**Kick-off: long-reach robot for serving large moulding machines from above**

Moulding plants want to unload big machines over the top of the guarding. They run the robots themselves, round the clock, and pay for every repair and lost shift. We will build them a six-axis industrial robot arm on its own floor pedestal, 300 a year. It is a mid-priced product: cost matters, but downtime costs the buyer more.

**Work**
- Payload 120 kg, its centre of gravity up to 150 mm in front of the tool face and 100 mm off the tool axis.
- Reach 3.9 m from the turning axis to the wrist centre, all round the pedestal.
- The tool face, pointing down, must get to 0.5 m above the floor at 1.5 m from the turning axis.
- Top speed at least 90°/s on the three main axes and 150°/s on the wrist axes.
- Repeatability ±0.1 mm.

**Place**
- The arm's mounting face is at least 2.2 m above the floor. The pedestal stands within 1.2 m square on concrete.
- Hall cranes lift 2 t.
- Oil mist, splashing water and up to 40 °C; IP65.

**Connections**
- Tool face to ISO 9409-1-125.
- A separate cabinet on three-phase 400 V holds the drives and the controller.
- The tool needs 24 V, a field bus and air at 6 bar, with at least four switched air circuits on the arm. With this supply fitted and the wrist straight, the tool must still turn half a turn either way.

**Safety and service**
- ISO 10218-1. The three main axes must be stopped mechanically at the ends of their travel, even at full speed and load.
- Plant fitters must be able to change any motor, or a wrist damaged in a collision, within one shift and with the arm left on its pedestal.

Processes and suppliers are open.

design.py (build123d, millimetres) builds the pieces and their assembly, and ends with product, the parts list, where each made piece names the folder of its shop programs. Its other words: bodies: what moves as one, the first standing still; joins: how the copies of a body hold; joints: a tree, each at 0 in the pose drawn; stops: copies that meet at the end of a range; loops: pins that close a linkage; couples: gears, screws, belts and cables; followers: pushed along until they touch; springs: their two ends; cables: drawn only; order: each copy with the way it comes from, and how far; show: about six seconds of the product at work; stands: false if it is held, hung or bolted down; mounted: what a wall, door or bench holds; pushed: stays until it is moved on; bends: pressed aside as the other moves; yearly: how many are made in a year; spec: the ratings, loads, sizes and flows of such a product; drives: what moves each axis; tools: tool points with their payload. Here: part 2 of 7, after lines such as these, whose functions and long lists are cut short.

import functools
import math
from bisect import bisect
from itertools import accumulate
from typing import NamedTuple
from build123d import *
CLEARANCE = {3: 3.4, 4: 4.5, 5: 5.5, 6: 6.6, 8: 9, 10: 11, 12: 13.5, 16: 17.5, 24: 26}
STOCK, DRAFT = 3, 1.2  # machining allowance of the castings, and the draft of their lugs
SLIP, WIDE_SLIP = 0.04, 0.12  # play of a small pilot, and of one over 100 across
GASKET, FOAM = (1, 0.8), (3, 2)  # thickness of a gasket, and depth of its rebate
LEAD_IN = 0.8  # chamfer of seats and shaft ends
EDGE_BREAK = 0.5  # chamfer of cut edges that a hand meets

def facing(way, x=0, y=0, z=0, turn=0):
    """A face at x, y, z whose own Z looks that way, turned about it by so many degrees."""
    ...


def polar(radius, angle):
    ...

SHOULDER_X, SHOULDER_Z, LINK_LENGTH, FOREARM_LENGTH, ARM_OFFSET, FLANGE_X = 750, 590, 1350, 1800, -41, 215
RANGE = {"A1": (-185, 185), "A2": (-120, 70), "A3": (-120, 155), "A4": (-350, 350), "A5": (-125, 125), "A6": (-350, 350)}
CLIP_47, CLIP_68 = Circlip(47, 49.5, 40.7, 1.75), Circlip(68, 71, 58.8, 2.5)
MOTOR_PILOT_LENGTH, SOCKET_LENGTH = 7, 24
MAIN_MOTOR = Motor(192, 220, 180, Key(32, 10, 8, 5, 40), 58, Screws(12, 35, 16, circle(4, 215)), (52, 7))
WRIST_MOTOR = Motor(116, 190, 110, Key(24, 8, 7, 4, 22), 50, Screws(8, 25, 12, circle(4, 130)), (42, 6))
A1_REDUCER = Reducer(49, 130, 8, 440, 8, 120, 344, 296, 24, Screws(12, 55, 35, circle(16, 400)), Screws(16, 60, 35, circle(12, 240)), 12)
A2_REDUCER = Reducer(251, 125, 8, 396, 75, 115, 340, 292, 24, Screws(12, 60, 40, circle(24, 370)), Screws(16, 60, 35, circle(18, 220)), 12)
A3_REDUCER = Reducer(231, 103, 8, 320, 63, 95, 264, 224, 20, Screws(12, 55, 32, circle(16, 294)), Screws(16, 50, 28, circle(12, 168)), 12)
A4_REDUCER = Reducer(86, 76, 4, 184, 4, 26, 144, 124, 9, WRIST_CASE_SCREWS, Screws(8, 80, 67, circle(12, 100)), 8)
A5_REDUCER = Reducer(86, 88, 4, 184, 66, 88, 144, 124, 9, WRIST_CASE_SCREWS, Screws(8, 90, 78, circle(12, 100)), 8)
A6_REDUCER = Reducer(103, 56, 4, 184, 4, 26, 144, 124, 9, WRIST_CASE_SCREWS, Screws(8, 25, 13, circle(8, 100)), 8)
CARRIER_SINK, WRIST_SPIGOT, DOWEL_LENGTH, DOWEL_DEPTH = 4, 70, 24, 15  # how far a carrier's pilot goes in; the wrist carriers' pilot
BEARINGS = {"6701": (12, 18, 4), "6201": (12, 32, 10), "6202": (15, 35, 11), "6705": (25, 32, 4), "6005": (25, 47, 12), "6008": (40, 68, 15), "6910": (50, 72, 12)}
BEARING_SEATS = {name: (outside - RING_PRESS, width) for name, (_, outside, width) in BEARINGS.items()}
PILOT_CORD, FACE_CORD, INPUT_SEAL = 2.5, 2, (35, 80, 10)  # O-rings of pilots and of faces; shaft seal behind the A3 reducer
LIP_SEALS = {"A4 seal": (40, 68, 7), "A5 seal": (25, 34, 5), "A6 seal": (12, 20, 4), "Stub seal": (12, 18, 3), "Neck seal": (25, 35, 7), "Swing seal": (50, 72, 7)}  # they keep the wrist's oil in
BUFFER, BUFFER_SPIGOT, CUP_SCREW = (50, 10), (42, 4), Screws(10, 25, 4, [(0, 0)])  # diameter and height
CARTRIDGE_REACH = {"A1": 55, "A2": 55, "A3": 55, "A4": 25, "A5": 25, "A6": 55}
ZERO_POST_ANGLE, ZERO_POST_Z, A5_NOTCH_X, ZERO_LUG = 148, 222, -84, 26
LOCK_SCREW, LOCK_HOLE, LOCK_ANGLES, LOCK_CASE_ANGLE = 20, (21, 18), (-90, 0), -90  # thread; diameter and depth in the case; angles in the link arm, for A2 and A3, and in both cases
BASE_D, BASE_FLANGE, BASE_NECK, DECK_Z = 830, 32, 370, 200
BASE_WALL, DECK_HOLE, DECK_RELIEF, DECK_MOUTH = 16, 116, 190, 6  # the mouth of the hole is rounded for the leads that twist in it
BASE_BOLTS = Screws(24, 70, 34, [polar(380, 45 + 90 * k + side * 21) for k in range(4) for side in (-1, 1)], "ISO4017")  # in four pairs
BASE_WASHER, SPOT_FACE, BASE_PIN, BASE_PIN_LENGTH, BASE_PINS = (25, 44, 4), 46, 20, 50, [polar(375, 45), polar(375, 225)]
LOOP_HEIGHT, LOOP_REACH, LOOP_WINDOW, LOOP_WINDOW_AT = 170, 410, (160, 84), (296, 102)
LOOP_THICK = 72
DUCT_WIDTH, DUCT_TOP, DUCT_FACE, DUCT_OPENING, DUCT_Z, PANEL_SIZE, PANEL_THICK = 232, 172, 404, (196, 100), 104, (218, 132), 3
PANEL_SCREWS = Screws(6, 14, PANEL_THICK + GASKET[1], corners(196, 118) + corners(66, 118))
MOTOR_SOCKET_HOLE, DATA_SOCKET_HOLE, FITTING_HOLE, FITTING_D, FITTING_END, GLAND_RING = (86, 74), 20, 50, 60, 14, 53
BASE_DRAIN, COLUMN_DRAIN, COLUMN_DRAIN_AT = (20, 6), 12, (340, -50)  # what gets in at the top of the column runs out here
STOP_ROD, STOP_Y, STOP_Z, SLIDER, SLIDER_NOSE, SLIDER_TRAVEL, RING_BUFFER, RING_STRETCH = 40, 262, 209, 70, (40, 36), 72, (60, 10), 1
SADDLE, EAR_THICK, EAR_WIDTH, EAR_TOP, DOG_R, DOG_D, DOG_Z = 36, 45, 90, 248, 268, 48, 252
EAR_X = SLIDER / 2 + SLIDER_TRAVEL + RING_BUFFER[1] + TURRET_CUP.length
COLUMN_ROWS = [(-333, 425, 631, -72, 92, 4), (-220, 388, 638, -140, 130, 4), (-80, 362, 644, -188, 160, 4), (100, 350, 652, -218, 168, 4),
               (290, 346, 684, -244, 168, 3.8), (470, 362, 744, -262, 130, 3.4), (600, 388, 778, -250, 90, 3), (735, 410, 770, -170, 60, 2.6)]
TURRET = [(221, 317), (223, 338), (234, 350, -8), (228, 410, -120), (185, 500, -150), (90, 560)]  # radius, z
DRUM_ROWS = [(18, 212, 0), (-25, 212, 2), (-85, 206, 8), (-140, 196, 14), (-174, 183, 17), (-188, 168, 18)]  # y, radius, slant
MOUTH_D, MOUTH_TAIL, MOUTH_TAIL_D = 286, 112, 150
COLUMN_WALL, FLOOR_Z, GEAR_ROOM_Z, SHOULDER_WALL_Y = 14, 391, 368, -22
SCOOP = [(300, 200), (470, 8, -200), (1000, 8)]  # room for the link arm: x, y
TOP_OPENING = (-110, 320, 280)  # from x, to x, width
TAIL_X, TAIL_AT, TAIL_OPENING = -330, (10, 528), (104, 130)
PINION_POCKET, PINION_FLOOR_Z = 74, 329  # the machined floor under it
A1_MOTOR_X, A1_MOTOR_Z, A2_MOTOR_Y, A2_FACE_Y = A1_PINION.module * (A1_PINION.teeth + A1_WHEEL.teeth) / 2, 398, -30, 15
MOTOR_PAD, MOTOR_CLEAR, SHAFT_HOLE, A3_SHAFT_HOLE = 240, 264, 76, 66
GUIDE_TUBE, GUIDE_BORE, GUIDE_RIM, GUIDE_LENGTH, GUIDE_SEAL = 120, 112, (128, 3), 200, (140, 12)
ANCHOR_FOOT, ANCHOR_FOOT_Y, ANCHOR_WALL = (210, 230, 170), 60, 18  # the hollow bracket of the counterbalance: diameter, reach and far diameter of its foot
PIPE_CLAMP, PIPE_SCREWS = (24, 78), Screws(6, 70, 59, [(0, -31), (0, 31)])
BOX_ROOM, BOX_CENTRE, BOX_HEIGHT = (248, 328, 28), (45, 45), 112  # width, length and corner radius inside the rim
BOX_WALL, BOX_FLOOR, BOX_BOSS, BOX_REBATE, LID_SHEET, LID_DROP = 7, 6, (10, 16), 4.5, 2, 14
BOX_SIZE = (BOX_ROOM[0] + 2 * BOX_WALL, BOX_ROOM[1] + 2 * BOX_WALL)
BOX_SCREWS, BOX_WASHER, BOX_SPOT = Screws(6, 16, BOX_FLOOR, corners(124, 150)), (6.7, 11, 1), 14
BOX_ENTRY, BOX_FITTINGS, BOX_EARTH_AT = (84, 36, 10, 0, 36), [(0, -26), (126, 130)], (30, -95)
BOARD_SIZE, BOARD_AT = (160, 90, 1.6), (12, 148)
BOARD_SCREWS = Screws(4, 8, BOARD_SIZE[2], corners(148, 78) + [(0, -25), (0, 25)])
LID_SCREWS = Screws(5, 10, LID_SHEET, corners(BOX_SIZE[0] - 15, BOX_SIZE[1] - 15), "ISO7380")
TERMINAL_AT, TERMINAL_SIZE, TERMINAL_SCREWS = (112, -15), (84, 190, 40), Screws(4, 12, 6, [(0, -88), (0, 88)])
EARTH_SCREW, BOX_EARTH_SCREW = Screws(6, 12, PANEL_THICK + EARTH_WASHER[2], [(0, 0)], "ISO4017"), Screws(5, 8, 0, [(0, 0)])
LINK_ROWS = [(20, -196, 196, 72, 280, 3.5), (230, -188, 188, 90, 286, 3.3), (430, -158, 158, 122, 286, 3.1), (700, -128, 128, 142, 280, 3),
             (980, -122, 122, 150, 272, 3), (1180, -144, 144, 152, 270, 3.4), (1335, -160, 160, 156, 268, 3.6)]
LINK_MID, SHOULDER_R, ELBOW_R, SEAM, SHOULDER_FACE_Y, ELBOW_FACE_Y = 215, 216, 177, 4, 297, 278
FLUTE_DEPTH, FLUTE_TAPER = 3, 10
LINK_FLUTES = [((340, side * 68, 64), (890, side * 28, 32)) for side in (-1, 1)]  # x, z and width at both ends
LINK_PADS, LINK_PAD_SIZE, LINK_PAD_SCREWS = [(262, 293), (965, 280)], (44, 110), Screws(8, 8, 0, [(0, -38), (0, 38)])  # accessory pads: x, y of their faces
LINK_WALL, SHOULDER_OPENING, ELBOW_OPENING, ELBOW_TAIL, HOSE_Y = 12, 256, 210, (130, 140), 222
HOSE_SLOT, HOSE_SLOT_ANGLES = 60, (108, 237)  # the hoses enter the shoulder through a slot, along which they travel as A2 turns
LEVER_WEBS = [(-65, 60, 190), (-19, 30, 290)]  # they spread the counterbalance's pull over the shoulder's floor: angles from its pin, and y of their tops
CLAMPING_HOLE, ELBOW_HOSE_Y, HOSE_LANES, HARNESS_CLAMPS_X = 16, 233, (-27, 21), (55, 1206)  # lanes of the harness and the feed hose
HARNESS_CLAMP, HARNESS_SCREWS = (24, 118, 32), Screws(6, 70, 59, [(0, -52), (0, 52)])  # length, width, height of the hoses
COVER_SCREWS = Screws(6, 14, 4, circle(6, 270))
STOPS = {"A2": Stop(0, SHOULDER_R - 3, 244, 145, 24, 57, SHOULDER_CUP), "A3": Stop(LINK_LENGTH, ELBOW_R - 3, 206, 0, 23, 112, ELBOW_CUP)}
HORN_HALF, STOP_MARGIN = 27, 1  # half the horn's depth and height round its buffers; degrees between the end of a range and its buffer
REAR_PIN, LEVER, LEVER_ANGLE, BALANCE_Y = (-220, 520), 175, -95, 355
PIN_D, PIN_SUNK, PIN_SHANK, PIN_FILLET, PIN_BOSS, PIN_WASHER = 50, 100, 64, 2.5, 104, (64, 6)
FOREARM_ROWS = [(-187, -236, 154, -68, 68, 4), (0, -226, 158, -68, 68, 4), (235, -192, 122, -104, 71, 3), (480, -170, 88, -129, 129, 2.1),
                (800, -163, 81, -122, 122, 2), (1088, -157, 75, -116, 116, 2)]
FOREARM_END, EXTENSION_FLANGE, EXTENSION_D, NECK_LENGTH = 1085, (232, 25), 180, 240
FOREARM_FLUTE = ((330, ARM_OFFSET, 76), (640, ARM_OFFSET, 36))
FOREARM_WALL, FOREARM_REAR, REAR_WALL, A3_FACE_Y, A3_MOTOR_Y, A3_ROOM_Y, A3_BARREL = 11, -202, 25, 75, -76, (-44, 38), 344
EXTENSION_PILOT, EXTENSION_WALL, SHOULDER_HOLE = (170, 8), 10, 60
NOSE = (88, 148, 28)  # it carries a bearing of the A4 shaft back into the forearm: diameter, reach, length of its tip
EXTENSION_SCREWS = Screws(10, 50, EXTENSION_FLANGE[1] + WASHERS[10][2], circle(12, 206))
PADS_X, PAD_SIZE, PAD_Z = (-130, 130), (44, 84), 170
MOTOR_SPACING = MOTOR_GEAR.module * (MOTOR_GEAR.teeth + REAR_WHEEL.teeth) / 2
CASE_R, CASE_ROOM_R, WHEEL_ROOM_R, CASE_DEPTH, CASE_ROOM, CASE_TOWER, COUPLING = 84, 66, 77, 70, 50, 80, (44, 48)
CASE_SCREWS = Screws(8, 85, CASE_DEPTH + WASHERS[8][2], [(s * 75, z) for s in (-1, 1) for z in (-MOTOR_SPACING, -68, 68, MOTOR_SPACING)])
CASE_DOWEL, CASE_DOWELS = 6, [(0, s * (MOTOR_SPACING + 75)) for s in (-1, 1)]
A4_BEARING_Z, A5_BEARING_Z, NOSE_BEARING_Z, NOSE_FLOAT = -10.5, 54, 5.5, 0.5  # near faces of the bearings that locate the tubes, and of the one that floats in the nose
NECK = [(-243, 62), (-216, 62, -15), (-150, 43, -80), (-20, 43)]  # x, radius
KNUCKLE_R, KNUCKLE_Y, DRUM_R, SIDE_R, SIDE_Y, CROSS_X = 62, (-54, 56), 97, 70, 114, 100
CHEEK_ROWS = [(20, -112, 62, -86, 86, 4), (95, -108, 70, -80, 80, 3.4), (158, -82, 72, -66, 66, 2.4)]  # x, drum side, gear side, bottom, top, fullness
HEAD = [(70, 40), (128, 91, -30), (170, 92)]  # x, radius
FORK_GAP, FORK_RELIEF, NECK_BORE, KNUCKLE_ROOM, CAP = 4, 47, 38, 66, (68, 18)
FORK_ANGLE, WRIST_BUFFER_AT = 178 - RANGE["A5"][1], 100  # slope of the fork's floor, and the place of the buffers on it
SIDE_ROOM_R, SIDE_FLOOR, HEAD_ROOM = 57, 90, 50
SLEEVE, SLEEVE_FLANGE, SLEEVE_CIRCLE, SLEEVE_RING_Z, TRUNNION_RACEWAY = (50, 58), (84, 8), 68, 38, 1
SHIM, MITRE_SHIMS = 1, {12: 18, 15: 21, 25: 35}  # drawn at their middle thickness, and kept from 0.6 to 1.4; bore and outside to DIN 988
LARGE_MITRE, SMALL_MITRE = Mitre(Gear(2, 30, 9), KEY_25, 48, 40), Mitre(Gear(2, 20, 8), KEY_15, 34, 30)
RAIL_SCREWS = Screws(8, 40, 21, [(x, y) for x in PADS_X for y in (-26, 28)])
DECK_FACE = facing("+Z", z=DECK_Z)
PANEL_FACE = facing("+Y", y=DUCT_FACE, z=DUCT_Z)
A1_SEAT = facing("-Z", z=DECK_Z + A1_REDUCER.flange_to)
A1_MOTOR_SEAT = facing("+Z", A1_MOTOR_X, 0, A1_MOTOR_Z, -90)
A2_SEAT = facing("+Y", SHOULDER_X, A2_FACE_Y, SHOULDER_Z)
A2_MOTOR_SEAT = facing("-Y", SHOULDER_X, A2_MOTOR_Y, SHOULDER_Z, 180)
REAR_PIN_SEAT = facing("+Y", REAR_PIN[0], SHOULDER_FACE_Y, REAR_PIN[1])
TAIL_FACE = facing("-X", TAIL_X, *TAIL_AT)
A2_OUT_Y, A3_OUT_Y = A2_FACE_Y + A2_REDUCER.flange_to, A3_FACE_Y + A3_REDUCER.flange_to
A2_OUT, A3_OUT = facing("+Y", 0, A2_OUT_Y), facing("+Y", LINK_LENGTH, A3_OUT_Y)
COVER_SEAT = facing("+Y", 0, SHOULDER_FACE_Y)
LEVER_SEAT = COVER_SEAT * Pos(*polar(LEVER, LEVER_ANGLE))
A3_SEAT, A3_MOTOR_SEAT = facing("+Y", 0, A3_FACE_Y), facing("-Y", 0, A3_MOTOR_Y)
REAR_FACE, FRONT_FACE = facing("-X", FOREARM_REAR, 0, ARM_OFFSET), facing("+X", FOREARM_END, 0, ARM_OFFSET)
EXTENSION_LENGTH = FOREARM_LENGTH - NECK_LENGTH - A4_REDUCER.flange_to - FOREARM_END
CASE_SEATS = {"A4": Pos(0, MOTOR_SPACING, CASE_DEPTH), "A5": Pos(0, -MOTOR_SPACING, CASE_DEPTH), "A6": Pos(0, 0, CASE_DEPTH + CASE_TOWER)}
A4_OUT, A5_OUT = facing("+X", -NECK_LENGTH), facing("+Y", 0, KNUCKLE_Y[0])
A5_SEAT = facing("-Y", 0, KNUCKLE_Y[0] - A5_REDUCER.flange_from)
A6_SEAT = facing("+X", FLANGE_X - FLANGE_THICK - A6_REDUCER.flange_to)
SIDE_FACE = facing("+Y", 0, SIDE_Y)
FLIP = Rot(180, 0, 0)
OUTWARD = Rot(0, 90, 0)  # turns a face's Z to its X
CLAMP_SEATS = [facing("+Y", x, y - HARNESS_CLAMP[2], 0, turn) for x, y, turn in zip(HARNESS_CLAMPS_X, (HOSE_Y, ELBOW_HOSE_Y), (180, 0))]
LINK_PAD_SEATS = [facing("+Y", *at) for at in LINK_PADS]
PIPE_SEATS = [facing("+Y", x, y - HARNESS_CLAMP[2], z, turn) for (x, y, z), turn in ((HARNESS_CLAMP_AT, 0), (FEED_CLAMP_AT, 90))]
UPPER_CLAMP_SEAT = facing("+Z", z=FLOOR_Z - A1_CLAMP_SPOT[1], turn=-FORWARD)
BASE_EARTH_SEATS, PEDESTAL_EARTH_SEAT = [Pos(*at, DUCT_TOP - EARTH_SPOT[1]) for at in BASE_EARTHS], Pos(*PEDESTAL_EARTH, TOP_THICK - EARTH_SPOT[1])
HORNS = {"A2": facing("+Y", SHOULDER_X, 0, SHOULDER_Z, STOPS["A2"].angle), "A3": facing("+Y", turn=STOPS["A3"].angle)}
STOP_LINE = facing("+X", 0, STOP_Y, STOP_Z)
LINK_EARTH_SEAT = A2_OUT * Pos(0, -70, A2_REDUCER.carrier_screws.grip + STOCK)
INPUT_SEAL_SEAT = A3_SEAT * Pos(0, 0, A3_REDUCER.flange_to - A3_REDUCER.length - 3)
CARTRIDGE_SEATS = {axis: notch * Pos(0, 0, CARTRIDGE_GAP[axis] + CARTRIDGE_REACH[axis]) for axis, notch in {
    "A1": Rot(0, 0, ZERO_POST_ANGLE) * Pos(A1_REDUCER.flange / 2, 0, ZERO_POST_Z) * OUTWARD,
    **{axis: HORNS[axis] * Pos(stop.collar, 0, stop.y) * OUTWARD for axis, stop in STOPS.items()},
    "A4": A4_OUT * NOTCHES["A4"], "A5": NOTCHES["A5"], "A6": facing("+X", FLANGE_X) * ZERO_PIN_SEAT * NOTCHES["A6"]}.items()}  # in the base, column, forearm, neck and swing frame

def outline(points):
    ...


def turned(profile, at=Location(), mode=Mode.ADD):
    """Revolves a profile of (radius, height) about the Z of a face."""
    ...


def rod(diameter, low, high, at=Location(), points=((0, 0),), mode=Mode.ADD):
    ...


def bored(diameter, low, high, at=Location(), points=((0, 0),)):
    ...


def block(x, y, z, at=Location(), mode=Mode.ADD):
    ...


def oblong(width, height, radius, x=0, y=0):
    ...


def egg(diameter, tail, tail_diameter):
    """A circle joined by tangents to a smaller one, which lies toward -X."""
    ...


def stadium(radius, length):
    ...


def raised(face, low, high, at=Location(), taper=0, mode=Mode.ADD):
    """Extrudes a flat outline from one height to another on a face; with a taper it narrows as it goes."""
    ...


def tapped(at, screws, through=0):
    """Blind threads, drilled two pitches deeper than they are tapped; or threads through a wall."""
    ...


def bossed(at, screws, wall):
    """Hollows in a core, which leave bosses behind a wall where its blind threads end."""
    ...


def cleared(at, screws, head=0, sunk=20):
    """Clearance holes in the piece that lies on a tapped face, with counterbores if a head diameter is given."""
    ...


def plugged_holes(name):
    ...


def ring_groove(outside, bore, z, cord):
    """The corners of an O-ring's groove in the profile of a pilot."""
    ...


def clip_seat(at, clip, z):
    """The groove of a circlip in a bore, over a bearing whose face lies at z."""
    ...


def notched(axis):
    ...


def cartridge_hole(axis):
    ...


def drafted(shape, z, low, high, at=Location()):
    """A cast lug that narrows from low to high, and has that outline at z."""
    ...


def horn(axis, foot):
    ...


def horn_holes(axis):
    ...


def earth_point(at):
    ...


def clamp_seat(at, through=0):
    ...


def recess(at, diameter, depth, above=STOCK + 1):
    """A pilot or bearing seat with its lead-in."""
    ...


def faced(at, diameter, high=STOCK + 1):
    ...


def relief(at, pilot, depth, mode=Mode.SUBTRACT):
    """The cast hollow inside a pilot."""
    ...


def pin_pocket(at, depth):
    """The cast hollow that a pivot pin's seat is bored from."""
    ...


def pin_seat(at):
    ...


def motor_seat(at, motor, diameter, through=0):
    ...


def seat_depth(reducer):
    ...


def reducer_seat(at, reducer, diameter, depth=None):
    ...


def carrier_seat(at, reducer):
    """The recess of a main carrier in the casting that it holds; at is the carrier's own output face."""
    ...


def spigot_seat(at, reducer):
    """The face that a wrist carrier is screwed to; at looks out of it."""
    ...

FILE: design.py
def folded(points, z, sheet, walls, radius=None):
    """A sheet with walls bent at right angles. points: its outside, anticlockwise. walls: {edge: (height, cut back at its start, at its end)}; negative heights go down from z."""
    up, outer = math.copysign(1, next(iter(walls.values()))[0]), sheet + (radius or sheet)
    points = [Vector(*p) for p in points]
    ways = [(b - a).normalized() for a, b in zip(points, points[1:] + points[:1])]
    starts = [p + Vector(-w.Y, w.X) * outer * (k in walls) for k, (p, w) in enumerate(zip(points, ways))]
    inner = [starts[k] + w * ((starts[k - 1] - starts[k]).cross(ways[k - 1]).Z / w.cross(ways[k - 1]).Z) for k, w in enumerate(ways)]
    raised(outline([(p.X, p.Y) for p in inner]), z, z + up * sheet)
    for k, (height, first, last) in walls.items():
        way, start = ways[k], inner[k] + ways[k] * first
        at = lambda out, high: start + Vector(way.Y, -way.X) * out + Vector(0, 0, z + up * high)
        bend = lambda r: Edge.make_three_point_arc(*[at(r * math.sin(a), outer - r * math.cos(a)) for a in (0, math.pi / 4, math.pi / 2)])
        leg = [at(outer, outer), at(outer, abs(height)), at(outer - sheet, abs(height)), at(outer - sheet, outer)]
        section = Face(Wire([bend(outer - sheet), bend(outer), Edge.make_line(at(0, 0), at(0, sheet)), *[Edge.make_line(a, b) for a, b in zip(leg, leg[1:])]]))
        extrude(section, (inner[(k + 1) % len(inner)] - start).length - last, dir=way)


def rectangle(x, y):
    return [(x[0], y[0]), (x[1], y[0]), (x[1], y[1]), (x[0], y[1])]


def section(x, z0, z1, y0, y1, n, mid, slope):
    """The outline of a link across X. It is tallest at y = mid, and leans in from there by the draft. n: 2 an ellipse, 4 nearly square."""
    z, half, edges = (z0 + z1) / 2, (z1 - z0) / 2, []
    turns = [k * math.pi / 400 for k in range(401)]
    rise = [abs(math.sin(t)) ** (2 / n) if 0 < k < 400 else 0 for k, t in enumerate(turns)]
    for wide in (y1 - mid, y0 - mid):
        lean = slope * abs(wide)
        fine = [Vector(x, mid + wide * r, z + (half - lean * r) * math.copysign(abs(math.cos(t)) ** (2 / n), math.cos(t))) for t, r in zip(turns, rise)]
        run = [0, *accumulate((b - a).length for a, b in zip(fine, fine[1:]))]
        spots = [(bisect(run, s := run[-1] * k / 12) - 1, s) for k in range(1, 12)]
        points = [fine[0], *(fine[i] + (fine[i + 1] - fine[i]) * ((s - run[i]) / (run[i + 1] - run[i])) for i, s in spots), fine[-1]]
        ways = [Vector(0, way * wide, -lean).normalized() * (run[-1] / 12) for way in (1, -1)]
        edges.append(Edge.make_spline(points, ways, parameters=list(range(13)), scale=False))
    return Wire(edges)


def even(rows, count=16):
    """Rows at even steps, on curves that pass through the given ones and never overshoot them."""
    rates = [[(v - u) / (b[0] - a[0]) for u, v in zip(a, b)] for a, b in zip(rows, rows[1:])]
    slopes = [rates[0], *([2 * p * q / (p + q) if p * q > 0 else 0 for p, q in zip(a, b)] for a, b in zip(rates, rates[1:])), rates[-1]]
    out = []
    for i in range(count):
        x = rows[0][0] + i * (rows[-1][0] - rows[0][0]) / (count - 1)
        k = min(bisect([row[0] for row in rows], x), len(rows) - 1) - 1
        h = rows[k + 1][0] - rows[k][0]
        t = (x - rows[k][0]) / h
        out.append([(1 + 2 * t) * (1 - t) ** 2 * a + t * (1 - t) ** 2 * h * p + t * t * (3 - 2 * t) * b + t * t * (t - 1) * h * q
                    for a, b, p, q in zip(rows[k], rows[k + 1], slopes[k], slopes[k + 1])])
    return out


def hull(rows, wall=0, mid=0, draft=1.5):
    """A smooth solid along X through the rows; with a wall, the room inside it."""
    rows = even(rows)
    slope = lambda k, i: (rows[min(k + 1, len(rows) - 1)][i] - rows[max(k - 1, 0)][i]) / (rows[min(k + 1, len(rows) - 1)][0] - rows[max(k - 1, 0)][0])
    rows = [(r[0], *(r[i] + wall * math.hypot(1, slope(k, i)) * (1 if i % 2 else -1) for i in range(1, 5)), r[5]) for k, r in enumerate(rows)]
    return Solid.make_loft([section(*row, mid, math.tan(math.radians(draft))) for row in rows])


def fluted(ends, low, high, floor):
    """A shallow, tapering flute in the +Y side of a link, down to the solid that is its floor."""
    (x, z, width), (far_x, far_z, far_width) = ends
    at = facing("+Y", x, 0, z, math.degrees(math.atan2(far_z - z, x - far_x)))
    with BuildPart() as flute:
        raised(egg(width, math.hypot(far_x - x, far_z - z), far_width), high, low, at, taper=FLUTE_TAPER)
        add(floor, mode=Mode.SUBTRACT)
    add(flute.part, mode=Mode.SUBTRACT)


# ======== Castings: the outside as it is moulded, the room that its core leaves, and the machined piece

@functools.cache
def base_outside():
    with BuildPart() as outside:
        rim, neck, top = BASE_D / 2, BASE_NECK / 2, DECK_Z + CARRIER_SINK
        turned([(0, -STOCK), (rim, -STOCK), (rim - 1.5, BASE_FLANGE, -6), (250, BASE_FLANGE, -30), (neck + 5, 112, -120), (neck, top, -4), (0, top)])
        raised(outline(rectangle((-DUCT_WIDTH, DUCT_WIDTH), (DUCT_FACE + 4, rim + 10))), BASE_FLANGE + 1, -STOCK - 1, taper=DRAFT, mode=Mode.SUBTRACT)
        for side in (0, 180):
            at = Rot(0, 0, side)
            raised(oblong(LOOP_REACH - 150, LOOP_THICK, 10, (LOOP_REACH + 150) / 2), BASE_FLANGE - 8, LOOP_HEIGHT, at, taper=1.5)
            raised(outline([(LOOP_REACH - 60, LOOP_HEIGHT + 1), (LOOP_REACH - 2, LOOP_HEIGHT - 3, -48), (LOOP_REACH + 1, LOOP_HEIGHT - 60), (LOOP_REACH + 9, LOOP_HEIGHT + 9)]),
                   -LOOP_THICK, LOOP_THICK, at * facing("-Y"), mode=Mode.SUBTRACT)
        duct = Solid.extrude_taper(Pos(0, 0, -STOCK) * oblong(DUCT_WIDTH, DUCT_FACE + 5 - 120, 6, 0, (DUCT_FACE + 5 + 120) / 2), (0, 0, DUCT_TOP + STOCK), 1.2)  # cable duct
        half = DUCT_WIDTH / 2 + 1
        add(duct & Solid.extrude(Plane.XZ * outline([(-half, -10), (half, -10), (half, DUCT_TOP, 6), (-half, DUCT_TOP, 6)]), (0, rim, 0)))
        drafted(oblong(2 * EAR_X + EAR_THICK, SADDLE, 6, 0, STOP_Y), DUCT_TOP, BASE_FLANGE - 8, DUCT_TOP)  # saddle and ears of the trailing stop
        for side in (-1, 1):
            drafted(oblong(EAR_THICK + STOCK, EAR_WIDTH, 5, side * (EAR_X + (EAR_THICK - STOCK) / 2), STOP_Y), STOP_Z, BASE_FLANGE - 8, EAR_TOP)
        post = CARTRIDGE_REACH["A1"] - 8
        drafted(oblong(post, 36, 5, A1_REDUCER.flange / 2 + 7 + post / 2), ZERO_POST_Z, BASE_FLANGE - 8, ZERO_POST_Z + 14, Rot(0, 0, ZERO_POST_ANGLE))
    return outside.part


@functools.cache
def base_room():
    with BuildPart() as room:
        inside, under = BASE_NECK / 2 - BASE_WALL, DECK_Z - A1_REDUCER.carrier_screws.grip - STOCK
        turned([(0, -60), (231, -60), (234, -STOCK), (233, 28, -20), (inside + 5, 106, -120), (inside, under, -12), (DECK_HOLE / 2, under, -DECK_MOUTH), (DECK_HOLE / 2, DECK_Z - 2),
                (DECK_RELIEF / 2, DECK_Z - 2), (DECK_RELIEF / 2 - 2, DECK_Z + 50), (0, DECK_Z + 50)])
        raised(oblong(*DUCT_OPENING, 16), -DUCT_FACE, 20, PANEL_FACE)
        for side in (-1, 1):
            raised(oblong(*LOOP_WINDOW, 28, side * LOOP_WINDOW_AT[0], LOOP_WINDOW_AT[1]), -LOOP_THICK * 0.6, LOOP_THICK * 0.6, facing("-Y"))
    return room.part


def make_base():
    with BuildPart() as base:
        add(base_outside())
        add(base_room(), mode=Mode.SUBTRACT)
        faced(FLIP, BASE_D + 20)
        carrier_seat(DECK_FACE * FLIP, A1_REDUCER)
        cleared(Location(), BASE_BOLTS)
        bored(SPOT_FACE, BASE_BOLTS.grip - BASE_WASHER[2], BASE_FLANGE + 1, points=BASE_BOLTS.points)
        bored(BASE_PIN, -1, BASE_FLANGE + 1, points=BASE_PINS)
        block((-DUCT_WIDTH / 2, DUCT_WIDTH / 2), (DUCT_FACE, BASE_D / 2 + 1), (-1, DUCT_TOP + 1), mode=Mode.SUBTRACT)
        tapped(PANEL_FACE, PANEL_SCREWS)
        block((-BASE_DRAIN[0] / 2, BASE_DRAIN[0] / 2), (BASE_NECK / 2, BASE_D / 2 + 1), (-1, BASE_DRAIN[1]), mode=Mode.SUBTRACT)
        bored(STOP_ROD, -EAR_X - 2 * EAR_THICK, EAR_X + 2 * EAR_THICK, STOP_LINE)
        block((-EAR_X, EAR_X), (-EAR_WIDTH / 2 - 5, EAR_WIDTH / 2 + 5), (DUCT_TOP + STOCK, EAR_TOP + 1), Pos(0, STOP_Y), Mode.SUBTRACT)
        for at in BASE_EARTH_SEATS:
            earth_point(at)
        cartridge_hole("A1")
    return base.part


def drum(wall):
    """The shoulder drum, whose end slants back toward the column."""
    rows = [(y + wall * (k == len(DRUM_ROWS) - 1) + wall * 0.7 * (k == len(DRUM_ROWS) - 2), r - wall * (1 if k < 5 else 0.6), slant) for k, (y, r, slant) in enumerate(DRUM_ROWS)]
    return Solid.make_loft([Pos(SHOULDER_X, y, SHOULDER_Z) * Rot(0, 0, slant) * facing("-Y", turn=180) * Wire.make_circle(r) for y, r, slant in rows])


def scoop(wall):
    shifted = [(x - wall * 0.4, y - wall, *rest) for x, y, *rest in SCOOP]
    return outline([*shifted, (SCOOP[-1][0], SCOOP[0][1])])


def anchor(wall):
    """The bracket of the counterbalance's rear pin. Its foot reaches forward along the column's side, against the pull.."""
    (near, reach, far), at = ANCHOR_FOOT, REAR_PIN_SEAT * Rot(0, 0, 180)
    foot, head = at * Pos(0, 0, ANCHOR_FOOT_Y - SHOULDER_FACE_Y), at * Pos(0, 0, STOCK)
    if not wall:
        return Solid.make_loft([foot * egg(near, reach, far).outer_wire(), head * egg(PIN_BOSS, 30, PIN_BOSS - 24).outer_wire()], ruled=True)
    return Solid.make_loft([foot * egg(near - 2 * wall, reach - wall / 2, far - 2 * wall).outer_wire(), head * egg(PIN_BOSS - 2 * wall, 30 - wall / 2, PIN_BOSS - 24 - 2 * wall).outer_wire()], ruled=True)


@functools.cache
def column_outside():
    with BuildPart() as outside:
        add(hull(COLUMN_ROWS))
        raised(scoop(0), 200, 900, mode=Mode.SUBTRACT)
        turned([(0, TURRET[0][1]), *TURRET, (0, TURRET[-1][1])])
        add(drum(0))
        add(anchor(0))
        horn("A2", 0)
        turned([(0, DOG_Z), (DOG_D / 2, DOG_Z, -3), (DOG_D / 2, DOG_Z + 30, -20), (DOG_D, DOG_Z + 104), (0, DOG_Z + 104)], Pos(DOG_R, 0))
        for at in PIPE_SEATS:
            drafted(oblong(PIPE_CLAMP[0] + 4, PIPE_CLAMP[1] + 4, 6), 0, 100 - at.position.Y, 0, at)
        relief(A2_SEAT, A2_REDUCER.body, seat_depth(A2_REDUCER))
        pin_pocket(REAR_PIN_SEAT, PIN_SUNK - STOCK)
    return outside.part


@functools.cache
def column_room():
    """The column is a shell: its core is held at the tail, the top, the mouth and the gear room.."""
    with BuildPart() as room:
        add(hull(COLUMN_ROWS, COLUMN_WALL))
        raised(scoop(COLUMN_WALL + 2), 200, 900, mode=Mode.SUBTRACT)
        turned([(0, FLOOR_Z - 9), (TURRET[3][0] - COLUMN_WALL + 2, FLOOR_Z - 9), *[(r - COLUMN_WALL, z - 5, *rest) for r, z, *rest in TURRET[4:]], (0, TURRET[-1][1] - 5)])
        add(drum(COLUMN_WALL))
        add(anchor(ANCHOR_WALL))
        turned([(0, 10), (PIN_BOSS / 2 + 30, 10), (PIN_BOSS / 2 + 30, -40), (PIN_BOSS / 2, -70), (PIN_BOSS / 2 - 2, -PIN_SUNK - 30, -20), (0, -PIN_SUNK - 30)], REAR_PIN_SEAT, Mode.SUBTRACT)
        # walls that stay: the floor, the shoulder wall, the horn's foot, the two motor pads and the tail's rim
        turned([(0, 300), (262, 300), (236, FLOOR_Z, -10), (0, FLOOR_Z)], mode=Mode.SUBTRACT)
        turned([(0, 20), (236, 20), (222, SHOULDER_WALL_Y - A2_FACE_Y, -8), (0, SHOULDER_WALL_Y - A2_FACE_Y)], A2_SEAT, Mode.SUBTRACT)
        bored(120, -36, 20, HORNS["A2"] * Pos(STOPS["A2"].radius, 0))
        bored(MOTOR_PAD, -60, STOCK, A1_MOTOR_SEAT)
        bored(MOTOR_PAD, -30, STOCK, A2_MOTOR_SEAT)
        bored(400, -26, 20, TAIL_FACE)
        # openings, which run on as core prints
        start, end, width = TOP_OPENING
        raised(stadium(width / 2, end - start - width), 560, 760, Pos((start + end) / 2, 0))
        raised(egg(MOUTH_D + 6, MOUTH_TAIL, MOUTH_TAIL_D + 6), 90, 330, facing("-Y", SHOULDER_X, 0, SHOULDER_Z), taper=1.5)
        raised(oblong(*TAIL_OPENING, 20), -40, 60, TAIL_FACE)
        turned([(0, 250), (A1_REDUCER.body / 2 - STOCK, 250), (A1_REDUCER.body / 2 - STOCK, GEAR_ROOM_Z, -8), (GUIDE_TUBE / 2 + 4, GEAR_ROOM_Z), (GUIDE_TUBE / 2 + 4, 420), (0, 420)])
        bossed(A1_MOTOR_SEAT, MAIN_MOTOR.screws._replace(points=MAIN_MOTOR.screws.points[2:]), A1_MOTOR_Z - GEAR_ROOM_Z)  # the two screws over the gear room
        rod(SHAFT_HOLE, PINION_FLOOR_Z + STOCK - A1_MOTOR_Z, 10, A1_MOTOR_SEAT)
        turned([(0, 10), (SHAFT_HOLE / 2, 10), (SHAFT_HOLE / 2 - 3, -100), (0, -100)], A2_MOTOR_SEAT)
        for seat in (A1_MOTOR_SEAT, A2_MOTOR_SEAT):
            relief(seat, MAIN_MOTOR.pilot, MOTOR_PILOT_LENGTH + 1, Mode.ADD)
    return room.part


def make_column():
    with BuildPart() as column:
        add(column_outside())
        add(column_room(), mode=Mode.SUBTRACT)
        reducer_seat(A1_SEAT, A1_REDUCER, A1_REDUCER.flange + 20)
        recess(facing("-Z", z=GEAR_ROOM_Z), *GUIDE_SEAL, 1)
        reducer_seat(A2_SEAT, A2_REDUCER, 2 * SHOULDER_R + 6)
        motor_seat(A1_MOTOR_SEAT, MAIN_MOTOR, MOTOR_PAD + 2)
        faced(Pos(A1_MOTOR_X, 0, PINION_FLOOR_Z), PINION_POCKET)
        motor_seat(A2_MOTOR_SEAT, MAIN_MOTOR, MOTOR_PAD + 2)
        horn_holes("A2")
        faced(REAR_PIN_SEAT, 1.5 * PIN_BOSS)
        pin_seat(REAR_PIN_SEAT)
        for at in PIPE_SEATS:
            tapped(at, PIPE_SCREWS)
        clamp_seat(UPPER_CLAMP_SEAT)
        bored(COLUMN_DRAIN, TURRET[0][1], FLOOR_Z, points=[COLUMN_DRAIN_AT])
        faced(TAIL_FACE, 300)
        tapped(TAIL_FACE, BOX_SCREWS)
        plugged_holes("column")
    return column.part

HUBS = [(A2_OUT, A2_OUT_Y, A2_REDUCER, SHOULDER_R, A2_FACE_Y + SEAM, SHOULDER_FACE_Y + STOCK), (A3_OUT, A3_OUT_Y, A3_REDUCER, ELBOW_R, A3_FACE_Y + SEAM, ELBOW_FACE_Y)]
# Each lug: its stop, the angle at which the link arm sees the horn at the end of the range, and the side on which it lies
LUGS = [(STOPS["A2"], STOPS["A2"].angle - end, side) for end, side in zip(RANGE["A2"], (1, -1))] + [(STOPS["A3"], STOPS["A3"].angle + end, side) for end, side in zip(RANGE["A3"], (-1, 1))]


def lug_place(stop, angle, side):
    """A lug's face lies along X of this place, and its body on that side of it."""
    return facing("+Y", stop.x, 0, 0, angle + side * (stop.lead + STOP_MARGIN))


def lock_place(reducer, angle):
    """Where a lock screw enters the rim of a reducer's case, seen from the output face; its Z looks outward."""
    return Rot(0, 0, angle) * Pos(reducer.flange / 2, 0, -(reducer.flange_from + reducer.flange_to) / 2) * OUTWARD


@functools.cache
def link_outside():
    with BuildPart() as outside:
        add(hull(LINK_ROWS, mid=LINK_MID))
        for ends in LINK_FLUTES:
            fluted(ends, LINK_MID + 35, SHOULDER_FACE_Y, hull(LINK_ROWS, FLUTE_DEPTH, LINK_MID))
        for at in LINK_PAD_SEATS:
            raised(oblong(*LINK_PAD_SIZE, 12), -20, 0, at, taper=FLUTE_TAPER)
        for at, y, _, radius, rim, face in HUBS:
            turned([(0, rim - y), (radius - 4, rim - y, -2), (radius, LINK_MID - y), (radius - 3, face - y, -36), (0, face - y)], at)
        boss = PIN_BOSS / 2
        turned([(0, STOCK), (boss - 2, STOCK, -4), (boss, LINK_MID - SHOULDER_FACE_Y), (boss - 2, -160, -40), (0, -160)], LEVER_SEAT)
        for stop, angle, side in LUGS:
            tip, root = stop.radius + BUFFER[0] / 2, stop.collar - 50
            drafted(outline([(root, 0), (tip, 0, -4), (tip - 6, side * 45, -12), (root, side * 105)][::side]), stop.y, LINK_MID, stop.y - BUFFER[0] / 2, lug_place(stop, angle, side))
        for at, y, reducer, radius, rim, _ in HUBS:
            cup = reducer.flange / 2
            turned([(0, rim - y - 1), (cup + 5.5, rim - y - 1), (cup + 2.5, -CARRIER_SINK, -12), (0, -CARRIER_SINK)], at, Mode.SUBTRACT)
            relief(at * FLIP, 2 * reducer.dowel_at[0][0] - 44, 0)
        pin_pocket(LEVER_SEAT, SHOULDER_FACE_Y - LINK_MID)
        relief(A2_OUT * Pos(*polar(LEVER - 7, LEVER_ANGLE), -CARRIER_SINK) * FLIP, 42, 18)
    return outside.part


@functools.cache
def link_room():
    """One core, held at both hub openings and at the hose slot.."""
    with BuildPart() as room:
        add(hull(LINK_ROWS, LINK_WALL, LINK_MID))
        for at, y, reducer, radius, _, face in HUBS:
            floor = reducer.carrier_screws.grip + STOCK
            turned([(0, -150), (radius + 8, -150), (radius + 8, floor, -14), (0, floor)], at, Mode.SUBTRACT)
            turned([(0, floor), (radius - 16, floor, -10), (radius - 18, face - y - 17, -22), (0, face - y - 17)], at)
        bored(PIN_BOSS - 8, -160, 5, LEVER_SEAT)
        for start, end, top in LEVER_WEBS:
            at = facing("+Y", turn=LEVER_ANGLE + start)
            revolve(at * (Plane.XZ * outline(rectangle((SHOULDER_OPENING / 2 + 2, SHOULDER_R), (A2_OUT_Y, top)))), Axis(at), end - start, mode=Mode.SUBTRACT)
        raised(oblong(HARNESS_CLAMP[0] + 4, HARNESS_CLAMP[1] + 4, 6), -30, 0, CLAMP_SEATS[0], mode=Mode.SUBTRACT)
        turned([(0, -40), (SHOULDER_OPENING / 2 + 1, -40), (SHOULDER_OPENING / 2 - 2, 60), (0, 60)], COVER_SEAT)
        raised(egg(ELBOW_OPENING + 2, *ELBOW_TAIL), ELBOW_FACE_Y - 45, ELBOW_FACE_Y + 60, facing("+Y", LINK_LENGTH), taper=1.5)
        first, last = [facing("+Y", 0, HOSE_Y, 0, angle) for angle in HOSE_SLOT_ANGLES]
        revolve(first * (Plane.XZ * outline(rectangle((150, SHOULDER_R + 60), (-HOSE_SLOT / 2, HOSE_SLOT / 2)))), Axis(first), HOSE_SLOT_ANGLES[1] - HOSE_SLOT_ANGLES[0])
        for at in (first, last):
            rod(HOSE_SLOT - 0.5, 152, SHOULDER_R + 58, at * OUTWARD)
    return room.part


def make_link_arm():
    with BuildPart() as link:
        add(link_outside())
        add(link_room(), mode=Mode.SUBTRACT)
        for at, _, reducer, *_ in HUBS:
            carrier_seat(at, reducer)
            bored(CLAMPING_HOLE, -1, reducer.carrier_screws.grip + STOCK + 1, at)
        for at in CLAMP_SEATS:
            tapped(at, HARNESS_SCREWS)
        for at in LINK_PAD_SEATS:
            tapped(at, LINK_PAD_SCREWS)
        tapped(LINK_EARTH_SEAT, BOX_EARTH_SCREW)
        faced(COVER_SEAT, 2 * SHOULDER_R + 30)
        recess(COVER_SEAT, SHOULDER_OPENING + 2 * STOCK - 2, 4)
        tapped(COVER_SEAT, COVER_SCREWS, through=20)
        pin_seat(LEVER_SEAT)
        for axis in STOPS:
            notched(axis)
        for (at, _, reducer, *_), angle in zip(HUBS, LOCK_ANGLES):
            bored(LOCK_SCREW, 0, 25, at * lock_place(reducer, angle))
    return link.part


@functools.cache
def forearm_outside():
    with BuildPart() as outside:
        add(hull(FOREARM_ROWS, draft=1))
        fluted(FOREARM_FLUTE, A3_FACE_Y, A3_FACE_Y + 60, hull(FOREARM_ROWS, FLUTE_DEPTH, draft=1))
        barrel = A3_BARREL / 2
        turned([(0, STOCK), (barrel - 1, STOCK), (barrel + 1, -A3_FACE_Y), (barrel - 1, -A3_FACE_Y - 55, -40), (0, -A3_FACE_Y - 55)], A3_SEAT)
        turned([(0, STOCK), (MOTOR_CLEAR / 2 - 5, STOCK), (MOTOR_CLEAR / 2 + 3, -40), (0, -40)], A3_MOTOR_SEAT)
        horn("A3", A3_FACE_Y - 20)
        raised(stadium(CASE_R, 2 * MOTOR_SPACING), -REAR_WALL, STOCK, REAR_FACE * Rot(0, 0, 90))
        for x in PADS_X:  # accessory pads
            for side in (-1, 1):
                raised(oblong(PAD_SIZE[0], 60, 5, x, PAD_Z + STOCK - 29), 0, side * PAD_SIZE[1] / 2, facing("-Y"), taper=1.5)
        relief(A3_SEAT, A3_REDUCER.body, seat_depth(A3_REDUCER))
        relief(A3_MOTOR_SEAT, MAIN_MOTOR.pilot, MOTOR_PILOT_LENGTH + 1)
    return outside.part


@functools.cache
def forearm_room():
    """One core, held at both ends and on the A3 axis.."""
    with BuildPart() as room:
        add(hull(FOREARM_ROWS, FOREARM_WALL, draft=1))
        bored(600, -REAR_WALL - 3, 20, REAR_FACE)
        bored(300, -36, 20, FRONT_FACE)
        for at, inside, radius in ((A3_SEAT, A3_ROOM_Y[1] - A3_FACE_Y, A3_BARREL / 2), (A3_MOTOR_SEAT, A3_MOTOR_Y - A3_ROOM_Y[0], MOTOR_CLEAR / 2)):
            turned([(0, 60), (radius + 40, 60), (radius, inside, -10), (0, inside)], at, Mode.SUBTRACT)
        bored(120, A3_ROOM_Y[1] - 2, 2 * A3_FACE_Y, HORNS["A3"] * Pos(STOPS["A3"].radius, 0))
        bored(96, -REAR_WALL - 11, 20, REAR_FACE)
        for x in PADS_X:
            block((x - PAD_SIZE[0] / 2, x + PAD_SIZE[0] / 2), (-80, 80), (PAD_Z - 34, PAD_Z), mode=Mode.SUBTRACT)
        rod(SHOULDER_HOLE, -50, 60, REAR_FACE)
        rod(EXTENSION_PILOT[0] - 2 * STOCK, -60, 90, FRONT_FACE)
        turned([(0, -130), (A3_SHAFT_HOLE / 2 - 3, -130), (A3_SHAFT_HOLE / 2, 0), (INPUT_SEAL[1] / 2 - 2, 0), (INPUT_SEAL[1] / 2 - 5, 130), (0, 130)], facing("+Y"))
    return room.part


def make_forearm():
    with BuildPart() as forearm:
        add(forearm_outside())
        add(forearm_room(), mode=Mode.SUBTRACT)
        reducer_seat(A3_SEAT, A3_REDUCER, A3_BARREL + 4)
        recess(INPUT_SEAL_SEAT, *INPUT_SEAL[1:], 1)
        plugged_holes("forearm")
        horn_holes("A3")
        faced(A3_MOTOR_SEAT, MOTOR_CLEAR, 4 * STOCK)
        motor_seat(A3_MOTOR_SEAT, MAIN_MOTOR, MOTOR_CLEAR, through=A3_ROOM_Y[0] - A3_MOTOR_Y + 2)
        faced(REAR_FACE, 2 * (MOTOR_SPACING + CASE_R) + 10)
        recess(REAR_FACE, BEARING_SEATS["6008"][0], BEARINGS["6008"][2] - A4_BEARING_Z)
        clip_seat(REAR_FACE, CLIP_68, A4_BEARING_Z)
        tapped(REAR_FACE, CASE_SCREWS)
        bored(CASE_DOWEL, -DOWEL_DEPTH, 1, REAR_FACE, CASE_DOWELS)
        faced(FRONT_FACE, EXTENSION_FLANGE[0] + 10)
        recess(FRONT_FACE, EXTENSION_PILOT[0], EXTENSION_PILOT[1] + 1)
        tapped(FRONT_FACE, EXTENSION_SCREWS)
        for x in PADS_X:
            block((x - PAD_SIZE[0], x + PAD_SIZE[0]), (-PAD_SIZE[1] / 2 - 2, PAD_SIZE[1] / 2 + 2), (PAD_Z, PAD_Z + STOCK + 3), mode=Mode.SUBTRACT)
        tapped(Pos(0, 0, PAD_Z), RAIL_SCREWS)
    return forearm.part


NOSE_CONE = [(NOSE[0] / 2, NOSE[2] - NOSE[1]), (EXTENSION_PILOT[0] / 2 - 7, -EXTENSION_PILOT[1])]
NOSE_FACE, NOSE_SEAT = facing("-Z", z=-NOSE[1]), (BEARINGS["6008"][1], NOSE_BEARING_Z + BEARINGS["6008"][2] + NOSE_FLOAT)


@functools.cache
def extension_outside():
    with BuildPart() as outside:
        rim, thick, pilot, tip = EXTENSION_FLANGE[0] / 2 + STOCK, EXTENSION_FLANGE[1], EXTENSION_PILOT[0] / 2 + STOCK, -NOSE[1] - STOCK
        turned([(0, tip), (NOSE[0] / 2, tip), *NOSE_CONE, (pilot, -EXTENSION_PILOT[1]), (pilot, -STOCK), (rim, -STOCK), (rim, thick + STOCK - 1), (EXTENSION_D / 2 + STOCK, thick + 3 * STOCK),
                (EXTENSION_D / 2 + STOCK, EXTENSION_LENGTH + STOCK), (0, EXTENSION_LENGTH + STOCK)])
    return outside.part


@functools.cache
def extension_room():
    with BuildPart() as room:
        inside, mouth, end = EXTENSION_D / 2 - EXTENSION_WALL, A4_REDUCER.body / 2 - STOCK, -NOSE[1] - 70
        turned([(0, end), (SHOULDER_HOLE / 2, end), (SHOULDER_HOLE / 2, NOSE_CONE[0][1]), (inside - 18, -EXTENSION_PILOT[1]), (inside, 40, -40), (inside, EXTENSION_LENGTH - 90, -20),
                (mouth, EXTENSION_LENGTH - 58, -20), (mouth, EXTENSION_LENGTH + 80), (0, EXTENSION_LENGTH + 80)])
    return room.part


PILOT_D = EXTENSION_PILOT[0] - WIDE_SLIP
EXTENSION_SPIGOT = [(PILOT_D / 2, -EXTENSION_PILOT[1], LEAD_IN), *ring_groove(PILOT_D, EXTENSION_PILOT[0], -EXTENSION_PILOT[1] / 2, PILOT_CORD), (PILOT_D / 2, 0)]
EXTENSION_RIM = [(EXTENSION_FLANGE[0] / 2, 0, 1), (EXTENSION_FLANGE[0] / 2, EXTENSION_FLANGE[1], 2), (EXTENSION_D / 2, EXTENSION_FLANGE[1], -4)]
EXTENSION = [(0, -NOSE[1]), (NOSE[0] / 2, -NOSE[1]), *NOSE_CONE, *EXTENSION_SPIGOT, *EXTENSION_RIM, (EXTENSION_D / 2, EXTENSION_LENGTH, 1), (0, EXTENSION_LENGTH)]


def make_extension():
    with BuildPart() as extension:
        turned(EXTENSION)
        add(extension_room(), mode=Mode.SUBTRACT)
        recess(NOSE_FACE, *NOSE_SEAT)
        clip_seat(NOSE_FACE, CLIP_68, NOSE_FLOAT - NOSE_BEARING_Z)
        reducer_seat(Pos(0, 0, EXTENSION_LENGTH), A4_REDUCER, EXTENSION_D)
        bored(CLEARANCE[EXTENSION_SCREWS.size], -1, EXTENSION_FLANGE[1] + 1, points=EXTENSION_SCREWS.points)
    return extension.part


TOWER_SIZE, CASE_REBATE, CASE_DRAFT = WRIST_MOTOR.square + 2, CASE_R - 2, 1.1
ALONG_CASE, CASE_FLOOR = Rot(0, 0, 90), Pos(0, 0, CASE_ROOM) * FLIP
CASE_SEAT = (BEARING_SEATS["6005"][0], A5_BEARING_Z + BEARINGS["6005"][2] - CASE_ROOM)


@functools.cache
def gear_case_outside():
    with BuildPart() as outside:
        raised(stadium(CASE_R + 1, 2 * MOTOR_SPACING), -STOCK, CASE_DEPTH + STOCK, ALONG_CASE, taper=CASE_DRAFT)
        raised(oblong(TOWER_SIZE + 14, TOWER_SIZE + 1, 8), CASE_DEPTH, CASE_DEPTH + CASE_TOWER + STOCK, taper=CASE_DRAFT)
    return outside.part


@functools.cache
def gear_case_room():
    with BuildPart() as room:
        raised(stadium(CASE_ROOM_R, 2 * MOTOR_SPACING), -40, CASE_ROOM, ALONG_CASE)
        rod(2 * WHEEL_ROOM_R, -40, CASE_ROOM)
        for name, seat in CASE_SEATS.items():
            inside = WRIST_MOTOR.pilot / 2 - STOCK
            if name == "A6":
                floor = CASE_ROOM + 24 - seat.position.Z
                turned([(0, -120), (BEARINGS["6005"][1] / 2 - STOCK, -120), (BEARINGS["6005"][1] / 2 - STOCK, floor), (inside - 8, floor, -8), (inside - 8, -32, -6), (inside, -20, -6),
                        (inside, STOCK), (inside - 1.5, 45), (0, 45)], seat)
            else:
                turned([(0, -30), (inside, -30), (inside, STOCK), (inside - 1.5, 45), (0, 45)], seat)
                bossed(seat, WRIST_MOTOR.screws, CASE_DEPTH - CASE_ROOM)
    return room.part


def make_gear_case():
    with BuildPart() as case:
        add(gear_case_outside())
        add(gear_case_room(), mode=Mode.SUBTRACT)
        faced(FLIP, 2 * (MOTOR_SPACING + CASE_R) + 10)
        recess(CASE_FLOOR, *CASE_SEAT, 1)
        clip_seat(CASE_FLOOR, CLIP_47, CASE_ROOM - A5_BEARING_Z)
        for side in (-1, 1):
            block((-CASE_R - 5, CASE_R + 5), (side * (TOWER_SIZE / 2 + 1), side * (MOTOR_SPACING + CASE_R + 5)), (CASE_DEPTH, CASE_DEPTH + STOCK + 1), mode=Mode.SUBTRACT)
        faced(CASE_SEATS["A6"], 1.6 * TOWER_SIZE)
        milled = [face for face in case.faces().filter_by(Plane.XY) if round(face.center().Z, 3) in (0, CASE_DEPTH, CASE_DEPTH + CASE_TOWER)]
        chamfer([edge for face in milled for edge in face.outer_wire().edges() if not edge.is_interior], EDGE_BREAK)
        for name, seat in CASE_SEATS.items():
            recess(seat, WRIST_MOTOR.pilot, MOTOR_PILOT_LENGTH + 1)
            tapped(seat, WRIST_MOTOR.screws)
        bored(CLEARANCE[CASE_SCREWS.size], -1, CASE_DEPTH + 1, points=CASE_SCREWS.points)
        bored(CASE_DOWEL, -1, DOWEL_DEPTH, points=CASE_DOWELS)
        raised(stadium(CASE_REBATE, 2 * MOTOR_SPACING), -1, GASKET[1], ALONG_CASE, mode=Mode.SUBTRACT)
        plugged_holes("gear case")
    return case.part


BOX_MIDDLE = Pos(*BOX_CENTRE)
BOX_MOUNTS = [(Pos(*at, BOX_BOSS[1]), screws) for at, screws in ((BOARD_AT, BOARD_SCREWS), (TERMINAL_AT, TERMINAL_SCREWS), (BOX_EARTH_AT, BOX_EARTH_SCREW))]
BOX_RIM = BOX_MIDDLE * Pos(0, 0, BOX_HEIGHT)


def box_outline(out):
    """The inside of the box's rim, moved out by so much."""
    return oblong(BOX_ROOM[0] + 2 * out, BOX_ROOM[1] + 2 * out, BOX_ROOM[2] + out)


@functools.cache
def box_outside():
    with BuildPart() as outside:
        raised(oblong(*BOX_SIZE, 10), BOX_HEIGHT + STOCK, -STOCK, BOX_MIDDLE, taper=1.1)
    return outside.part


@functools.cache
def box_room():
    with BuildPart() as room:
        raised(box_outline(0), BOX_HEIGHT, BOX_FLOOR, BOX_MIDDLE, taper=1.1)
        raised(box_outline(0), 0, 40, BOX_RIM)
        for at, screws in BOX_MOUNTS:
            bored(BOX_BOSS[0], -BOX_BOSS[1], 2, at, screws.points)
    return room.part


def make_board_box():
    with BuildPart() as box:
        add(box_outside())
        add(box_room(), mode=Mode.SUBTRACT)
        for at in (BOX_MIDDLE * FLIP, BOX_RIM):
            faced(at, 2 * BOX_SIZE[1])
        raised(box_outline(BOX_REBATE), -FOAM[1], 1, BOX_RIM, mode=Mode.SUBTRACT)
        tapped(BOX_RIM, LID_SCREWS)
        for at, screws in BOX_MOUNTS:
            bored(BOX_SPOT, 0, STOCK, at, screws.points)
            tapped(at, screws)
        cleared(Location(), BOX_SCREWS)
        bored(BOX_SPOT, BOX_FLOOR - BOX_WASHER[2], BOX_FLOOR + 1, points=BOX_SCREWS.points)
        raised(oblong(*BOX_ENTRY), -1, BOX_FLOOR + 1, mode=Mode.SUBTRACT)
        bored(FITTING_HOLE + 0.5, -1, BOX_FLOOR + 1, points=BOX_FITTINGS)
    return box.part


ALONG_X = facing("+X")
CAP_SEAT = facing("+X", SMALL_MITRE.back + CAP[1])
TRUNNION_FACE, TRUNNION_SEAT = facing("+Y", 0, KNUCKLE_Y[1]), (BEARING_SEATS["6910"][0], BEARINGS["6910"][2] + LIP_SEALS["Swing seal"][2] + 1)


@functools.cache
def neck_outside():
    with BuildPart() as outside:
        turned([(0, NECK[0][0]), *[(r, x, *rest) for x, r, *rest in NECK], (0, NECK[-1][0])], ALONG_X)
        low, high = KNUCKLE_Y[0] - STOCK, KNUCKLE_Y[1] + STOCK
        turned([(0, low), (KNUCKLE_R - 1, low), (KNUCKLE_R + 0.5, 0), (KNUCKLE_R - 1, high, -12), (0, high)], facing("+Y"))
        x, y, _ = CARTRIDGE_SEATS["A4"].position  # lug of the A4 cartridge
        drafted(oblong(ZERO_LUG - 4, ZERO_LUG - 2, 4, x - ZERO_LUG / 2), -y, NECK[0][1] - 20, 11 - y, facing("-Y"))
    return outside.part


@functools.cache
def neck_room():
    with BuildPart() as room:
        back = STOCK - LARGE_MITRE.back + 2
        turned([(0, -NECK_LENGTH - 50), (NECK_BORE / 2, -NECK_LENGTH - 50), (NECK_BORE / 2, -NECK_LENGTH + 24), (NECK_BORE / 2 + 9, -NECK_LENGTH + 40), (NECK_BORE / 2 + 9, -84),
                (NECK_BORE / 2, -68), (NECK_BORE / 2, back), (KNUCKLE_ROOM / 2 - STOCK, back), (KNUCKLE_ROOM / 2 - STOCK, 110), (0, 110)], ALONG_X)
        turned([(0, -95), (KNUCKLE_ROOM / 2 - STOCK - 3, -95), (KNUCKLE_ROOM / 2 - STOCK - 1, 0), (KNUCKLE_ROOM / 2 - STOCK - 3, 95), (0, 95)], facing("+Y"))
    return room.part


def make_wrist_neck():
    with BuildPart() as neck:
        add(neck_outside())
        add(neck_room(), mode=Mode.SUBTRACT)
        seat, width = BEARING_SEATS["6005"]
        for at, reducer in ((A4_OUT * FLIP, A4_REDUCER), (A5_OUT * FLIP, A5_REDUCER)):
            faced(at, 2 * KNUCKLE_R + 6)
            spigot_seat(at, reducer)
        recess(A4_OUT * FLIP * Pos(0, 0, -CARRIER_SINK), seat, width, 1)
        bored(CAP[0], -CAP[1], 15, CAP_SEAT)
        bored(KNUCKLE_ROOM, 2 - LARGE_MITRE.back, SMALL_MITRE.back + 1, ALONG_X)
        recess(facing("+X", 2 - LARGE_MITRE.back), seat, width + 2, 1)
        bored(KNUCKLE_ROOM - 1, -1, -KNUCKLE_Y[0] - 12, A5_OUT)
        faced(TRUNNION_FACE, 2 * KNUCKLE_R + 6)
        recess(TRUNNION_FACE, *TRUNNION_SEAT)
        bored(KNUCKLE_ROOM - 1, 12 - KNUCKLE_Y[1], 1, TRUNNION_FACE)
        plugged_holes("neck")
        cartridge_hole("A4")
        notched("A5")
    return neck.part


FORK_Y = (KNUCKLE_Y[0] - FORK_GAP, KNUCKLE_Y[1] + FORK_GAP)
CROSS_FACE = SIDE_FACE * Pos(CROSS_X, 0)
SLEEVE_TOP = SMALL_MITRE.back + SLEEVE[1]
SHIM_Y = SLEEVE_TOP - SLEEVE_FLANGE[1] - SHIM
SLEEVE_SEATS = [(facing("+Y", 0, SHIM_Y), SHIM_Y - FORK_Y[1] + 1), (facing("+Y", CROSS_X, SHIM_Y), SHIM_Y - 10)]  # face, and depth of the bore
OPEN_HOLES = A5_REDUCER.case_screws.points[4:8]  # screw holes of the drum that are drilled through


@functools.cache
def swing_outside():
    with BuildPart() as outside:
        add(Rot(90, 0, 0) * hull([(x, -y1, -y0, z0, z1, n) for x, y0, y1, z0, z1, n in CHEEK_ROWS]))
        inner = -FORK_Y[0] + A5_SEAT.position.Y
        turned([(0, STOCK), (DRUM_R - 3, STOCK), (DRUM_R, -12, -20), (DRUM_R, inner, -6), (0, inner)], A5_SEAT)
        turned([(0, HEAD[0][0]), *[(r, x, *rest) for x, r, *rest in HEAD], (0, HEAD[-1][0])], ALONG_X)
        raised(stadium(SIDE_R, CROSS_X), FORK_Y[1] - SIDE_Y, STOCK, SIDE_FACE * Pos(CROSS_X / 2, 0))
        # lugs of the A5 and A6 cartridges
        x, y, _ = CARTRIDGE_SEATS["A5"].position
        for side in (-1, 1):
            raised(outline([(x - ZERO_LUG / 2, FORK_Y[1], -3), (10 - SIDE_R, FORK_Y[1]), (10 - SIDE_R, y - 1), (x - ZERO_LUG / 2, y - 1, -3)]), 0, side * ZERO_LUG / 2, taper=DRAFT)
        x, y, z = CARTRIDGE_SEATS["A6"].position
        drafted(oblong(ZERO_LUG - 3, ZERO_LUG - 2, 4, x + ZERO_LUG / 2, y), z, 0, z - 12)
    return outside.part


@functools.cache
def fork_room():
    """The gap between the legs, in which the neck swings through its range."""
    with BuildPart() as room:
        far = Vector(*polar(FORK_RELIEF, FORK_ANGLE - 90)) + Vector(*polar(200, FORK_ANGLE))
        raised(outline([(FORK_RELIEF / math.sin(math.radians(FORK_ANGLE)), 0), (far.X, far.Y), (-130, far.Y), (-130, -far.Y), (far.X, -far.Y)]), *FORK_Y, facing("+Y"))
        rod(2 * (KNUCKLE_R + FORK_GAP), *FORK_Y, facing("+Y"))
    return room.part


@functools.cache
def swing_room():
    with BuildPart() as room:
        add(fork_room())
        rod(A5_REDUCER.body - 2 * STOCK, -70, 50, A5_SEAT)
        rod(SLEEVE[0] - 2 * STOCK, FORK_Y[1] - SIDE_Y - 5, 0, SIDE_FACE)
        raised(stadium(SIDE_ROOM_R, CROSS_X), SIDE_FLOOR - SIDE_Y, 40, SIDE_FACE * Pos(CROSS_X / 2, 0))
        rod(SLEEVE[0] - 2 * STOCK, -SIDE_Y - 16, 0, CROSS_FACE)
        floor = A6_REDUCER.flange_to - A6_REDUCER.length - 3
        turned([(0, CROSS_X - A6_SEAT.position.X + 4), (HEAD_ROOM / 2, CROSS_X - A6_SEAT.position.X + 4, -5), (HEAD_ROOM / 2, floor), (A6_REDUCER.body / 2 - STOCK, floor, -2),
                (A6_REDUCER.body / 2 - STOCK, 50), (0, 50)], A6_SEAT)
    return room.part
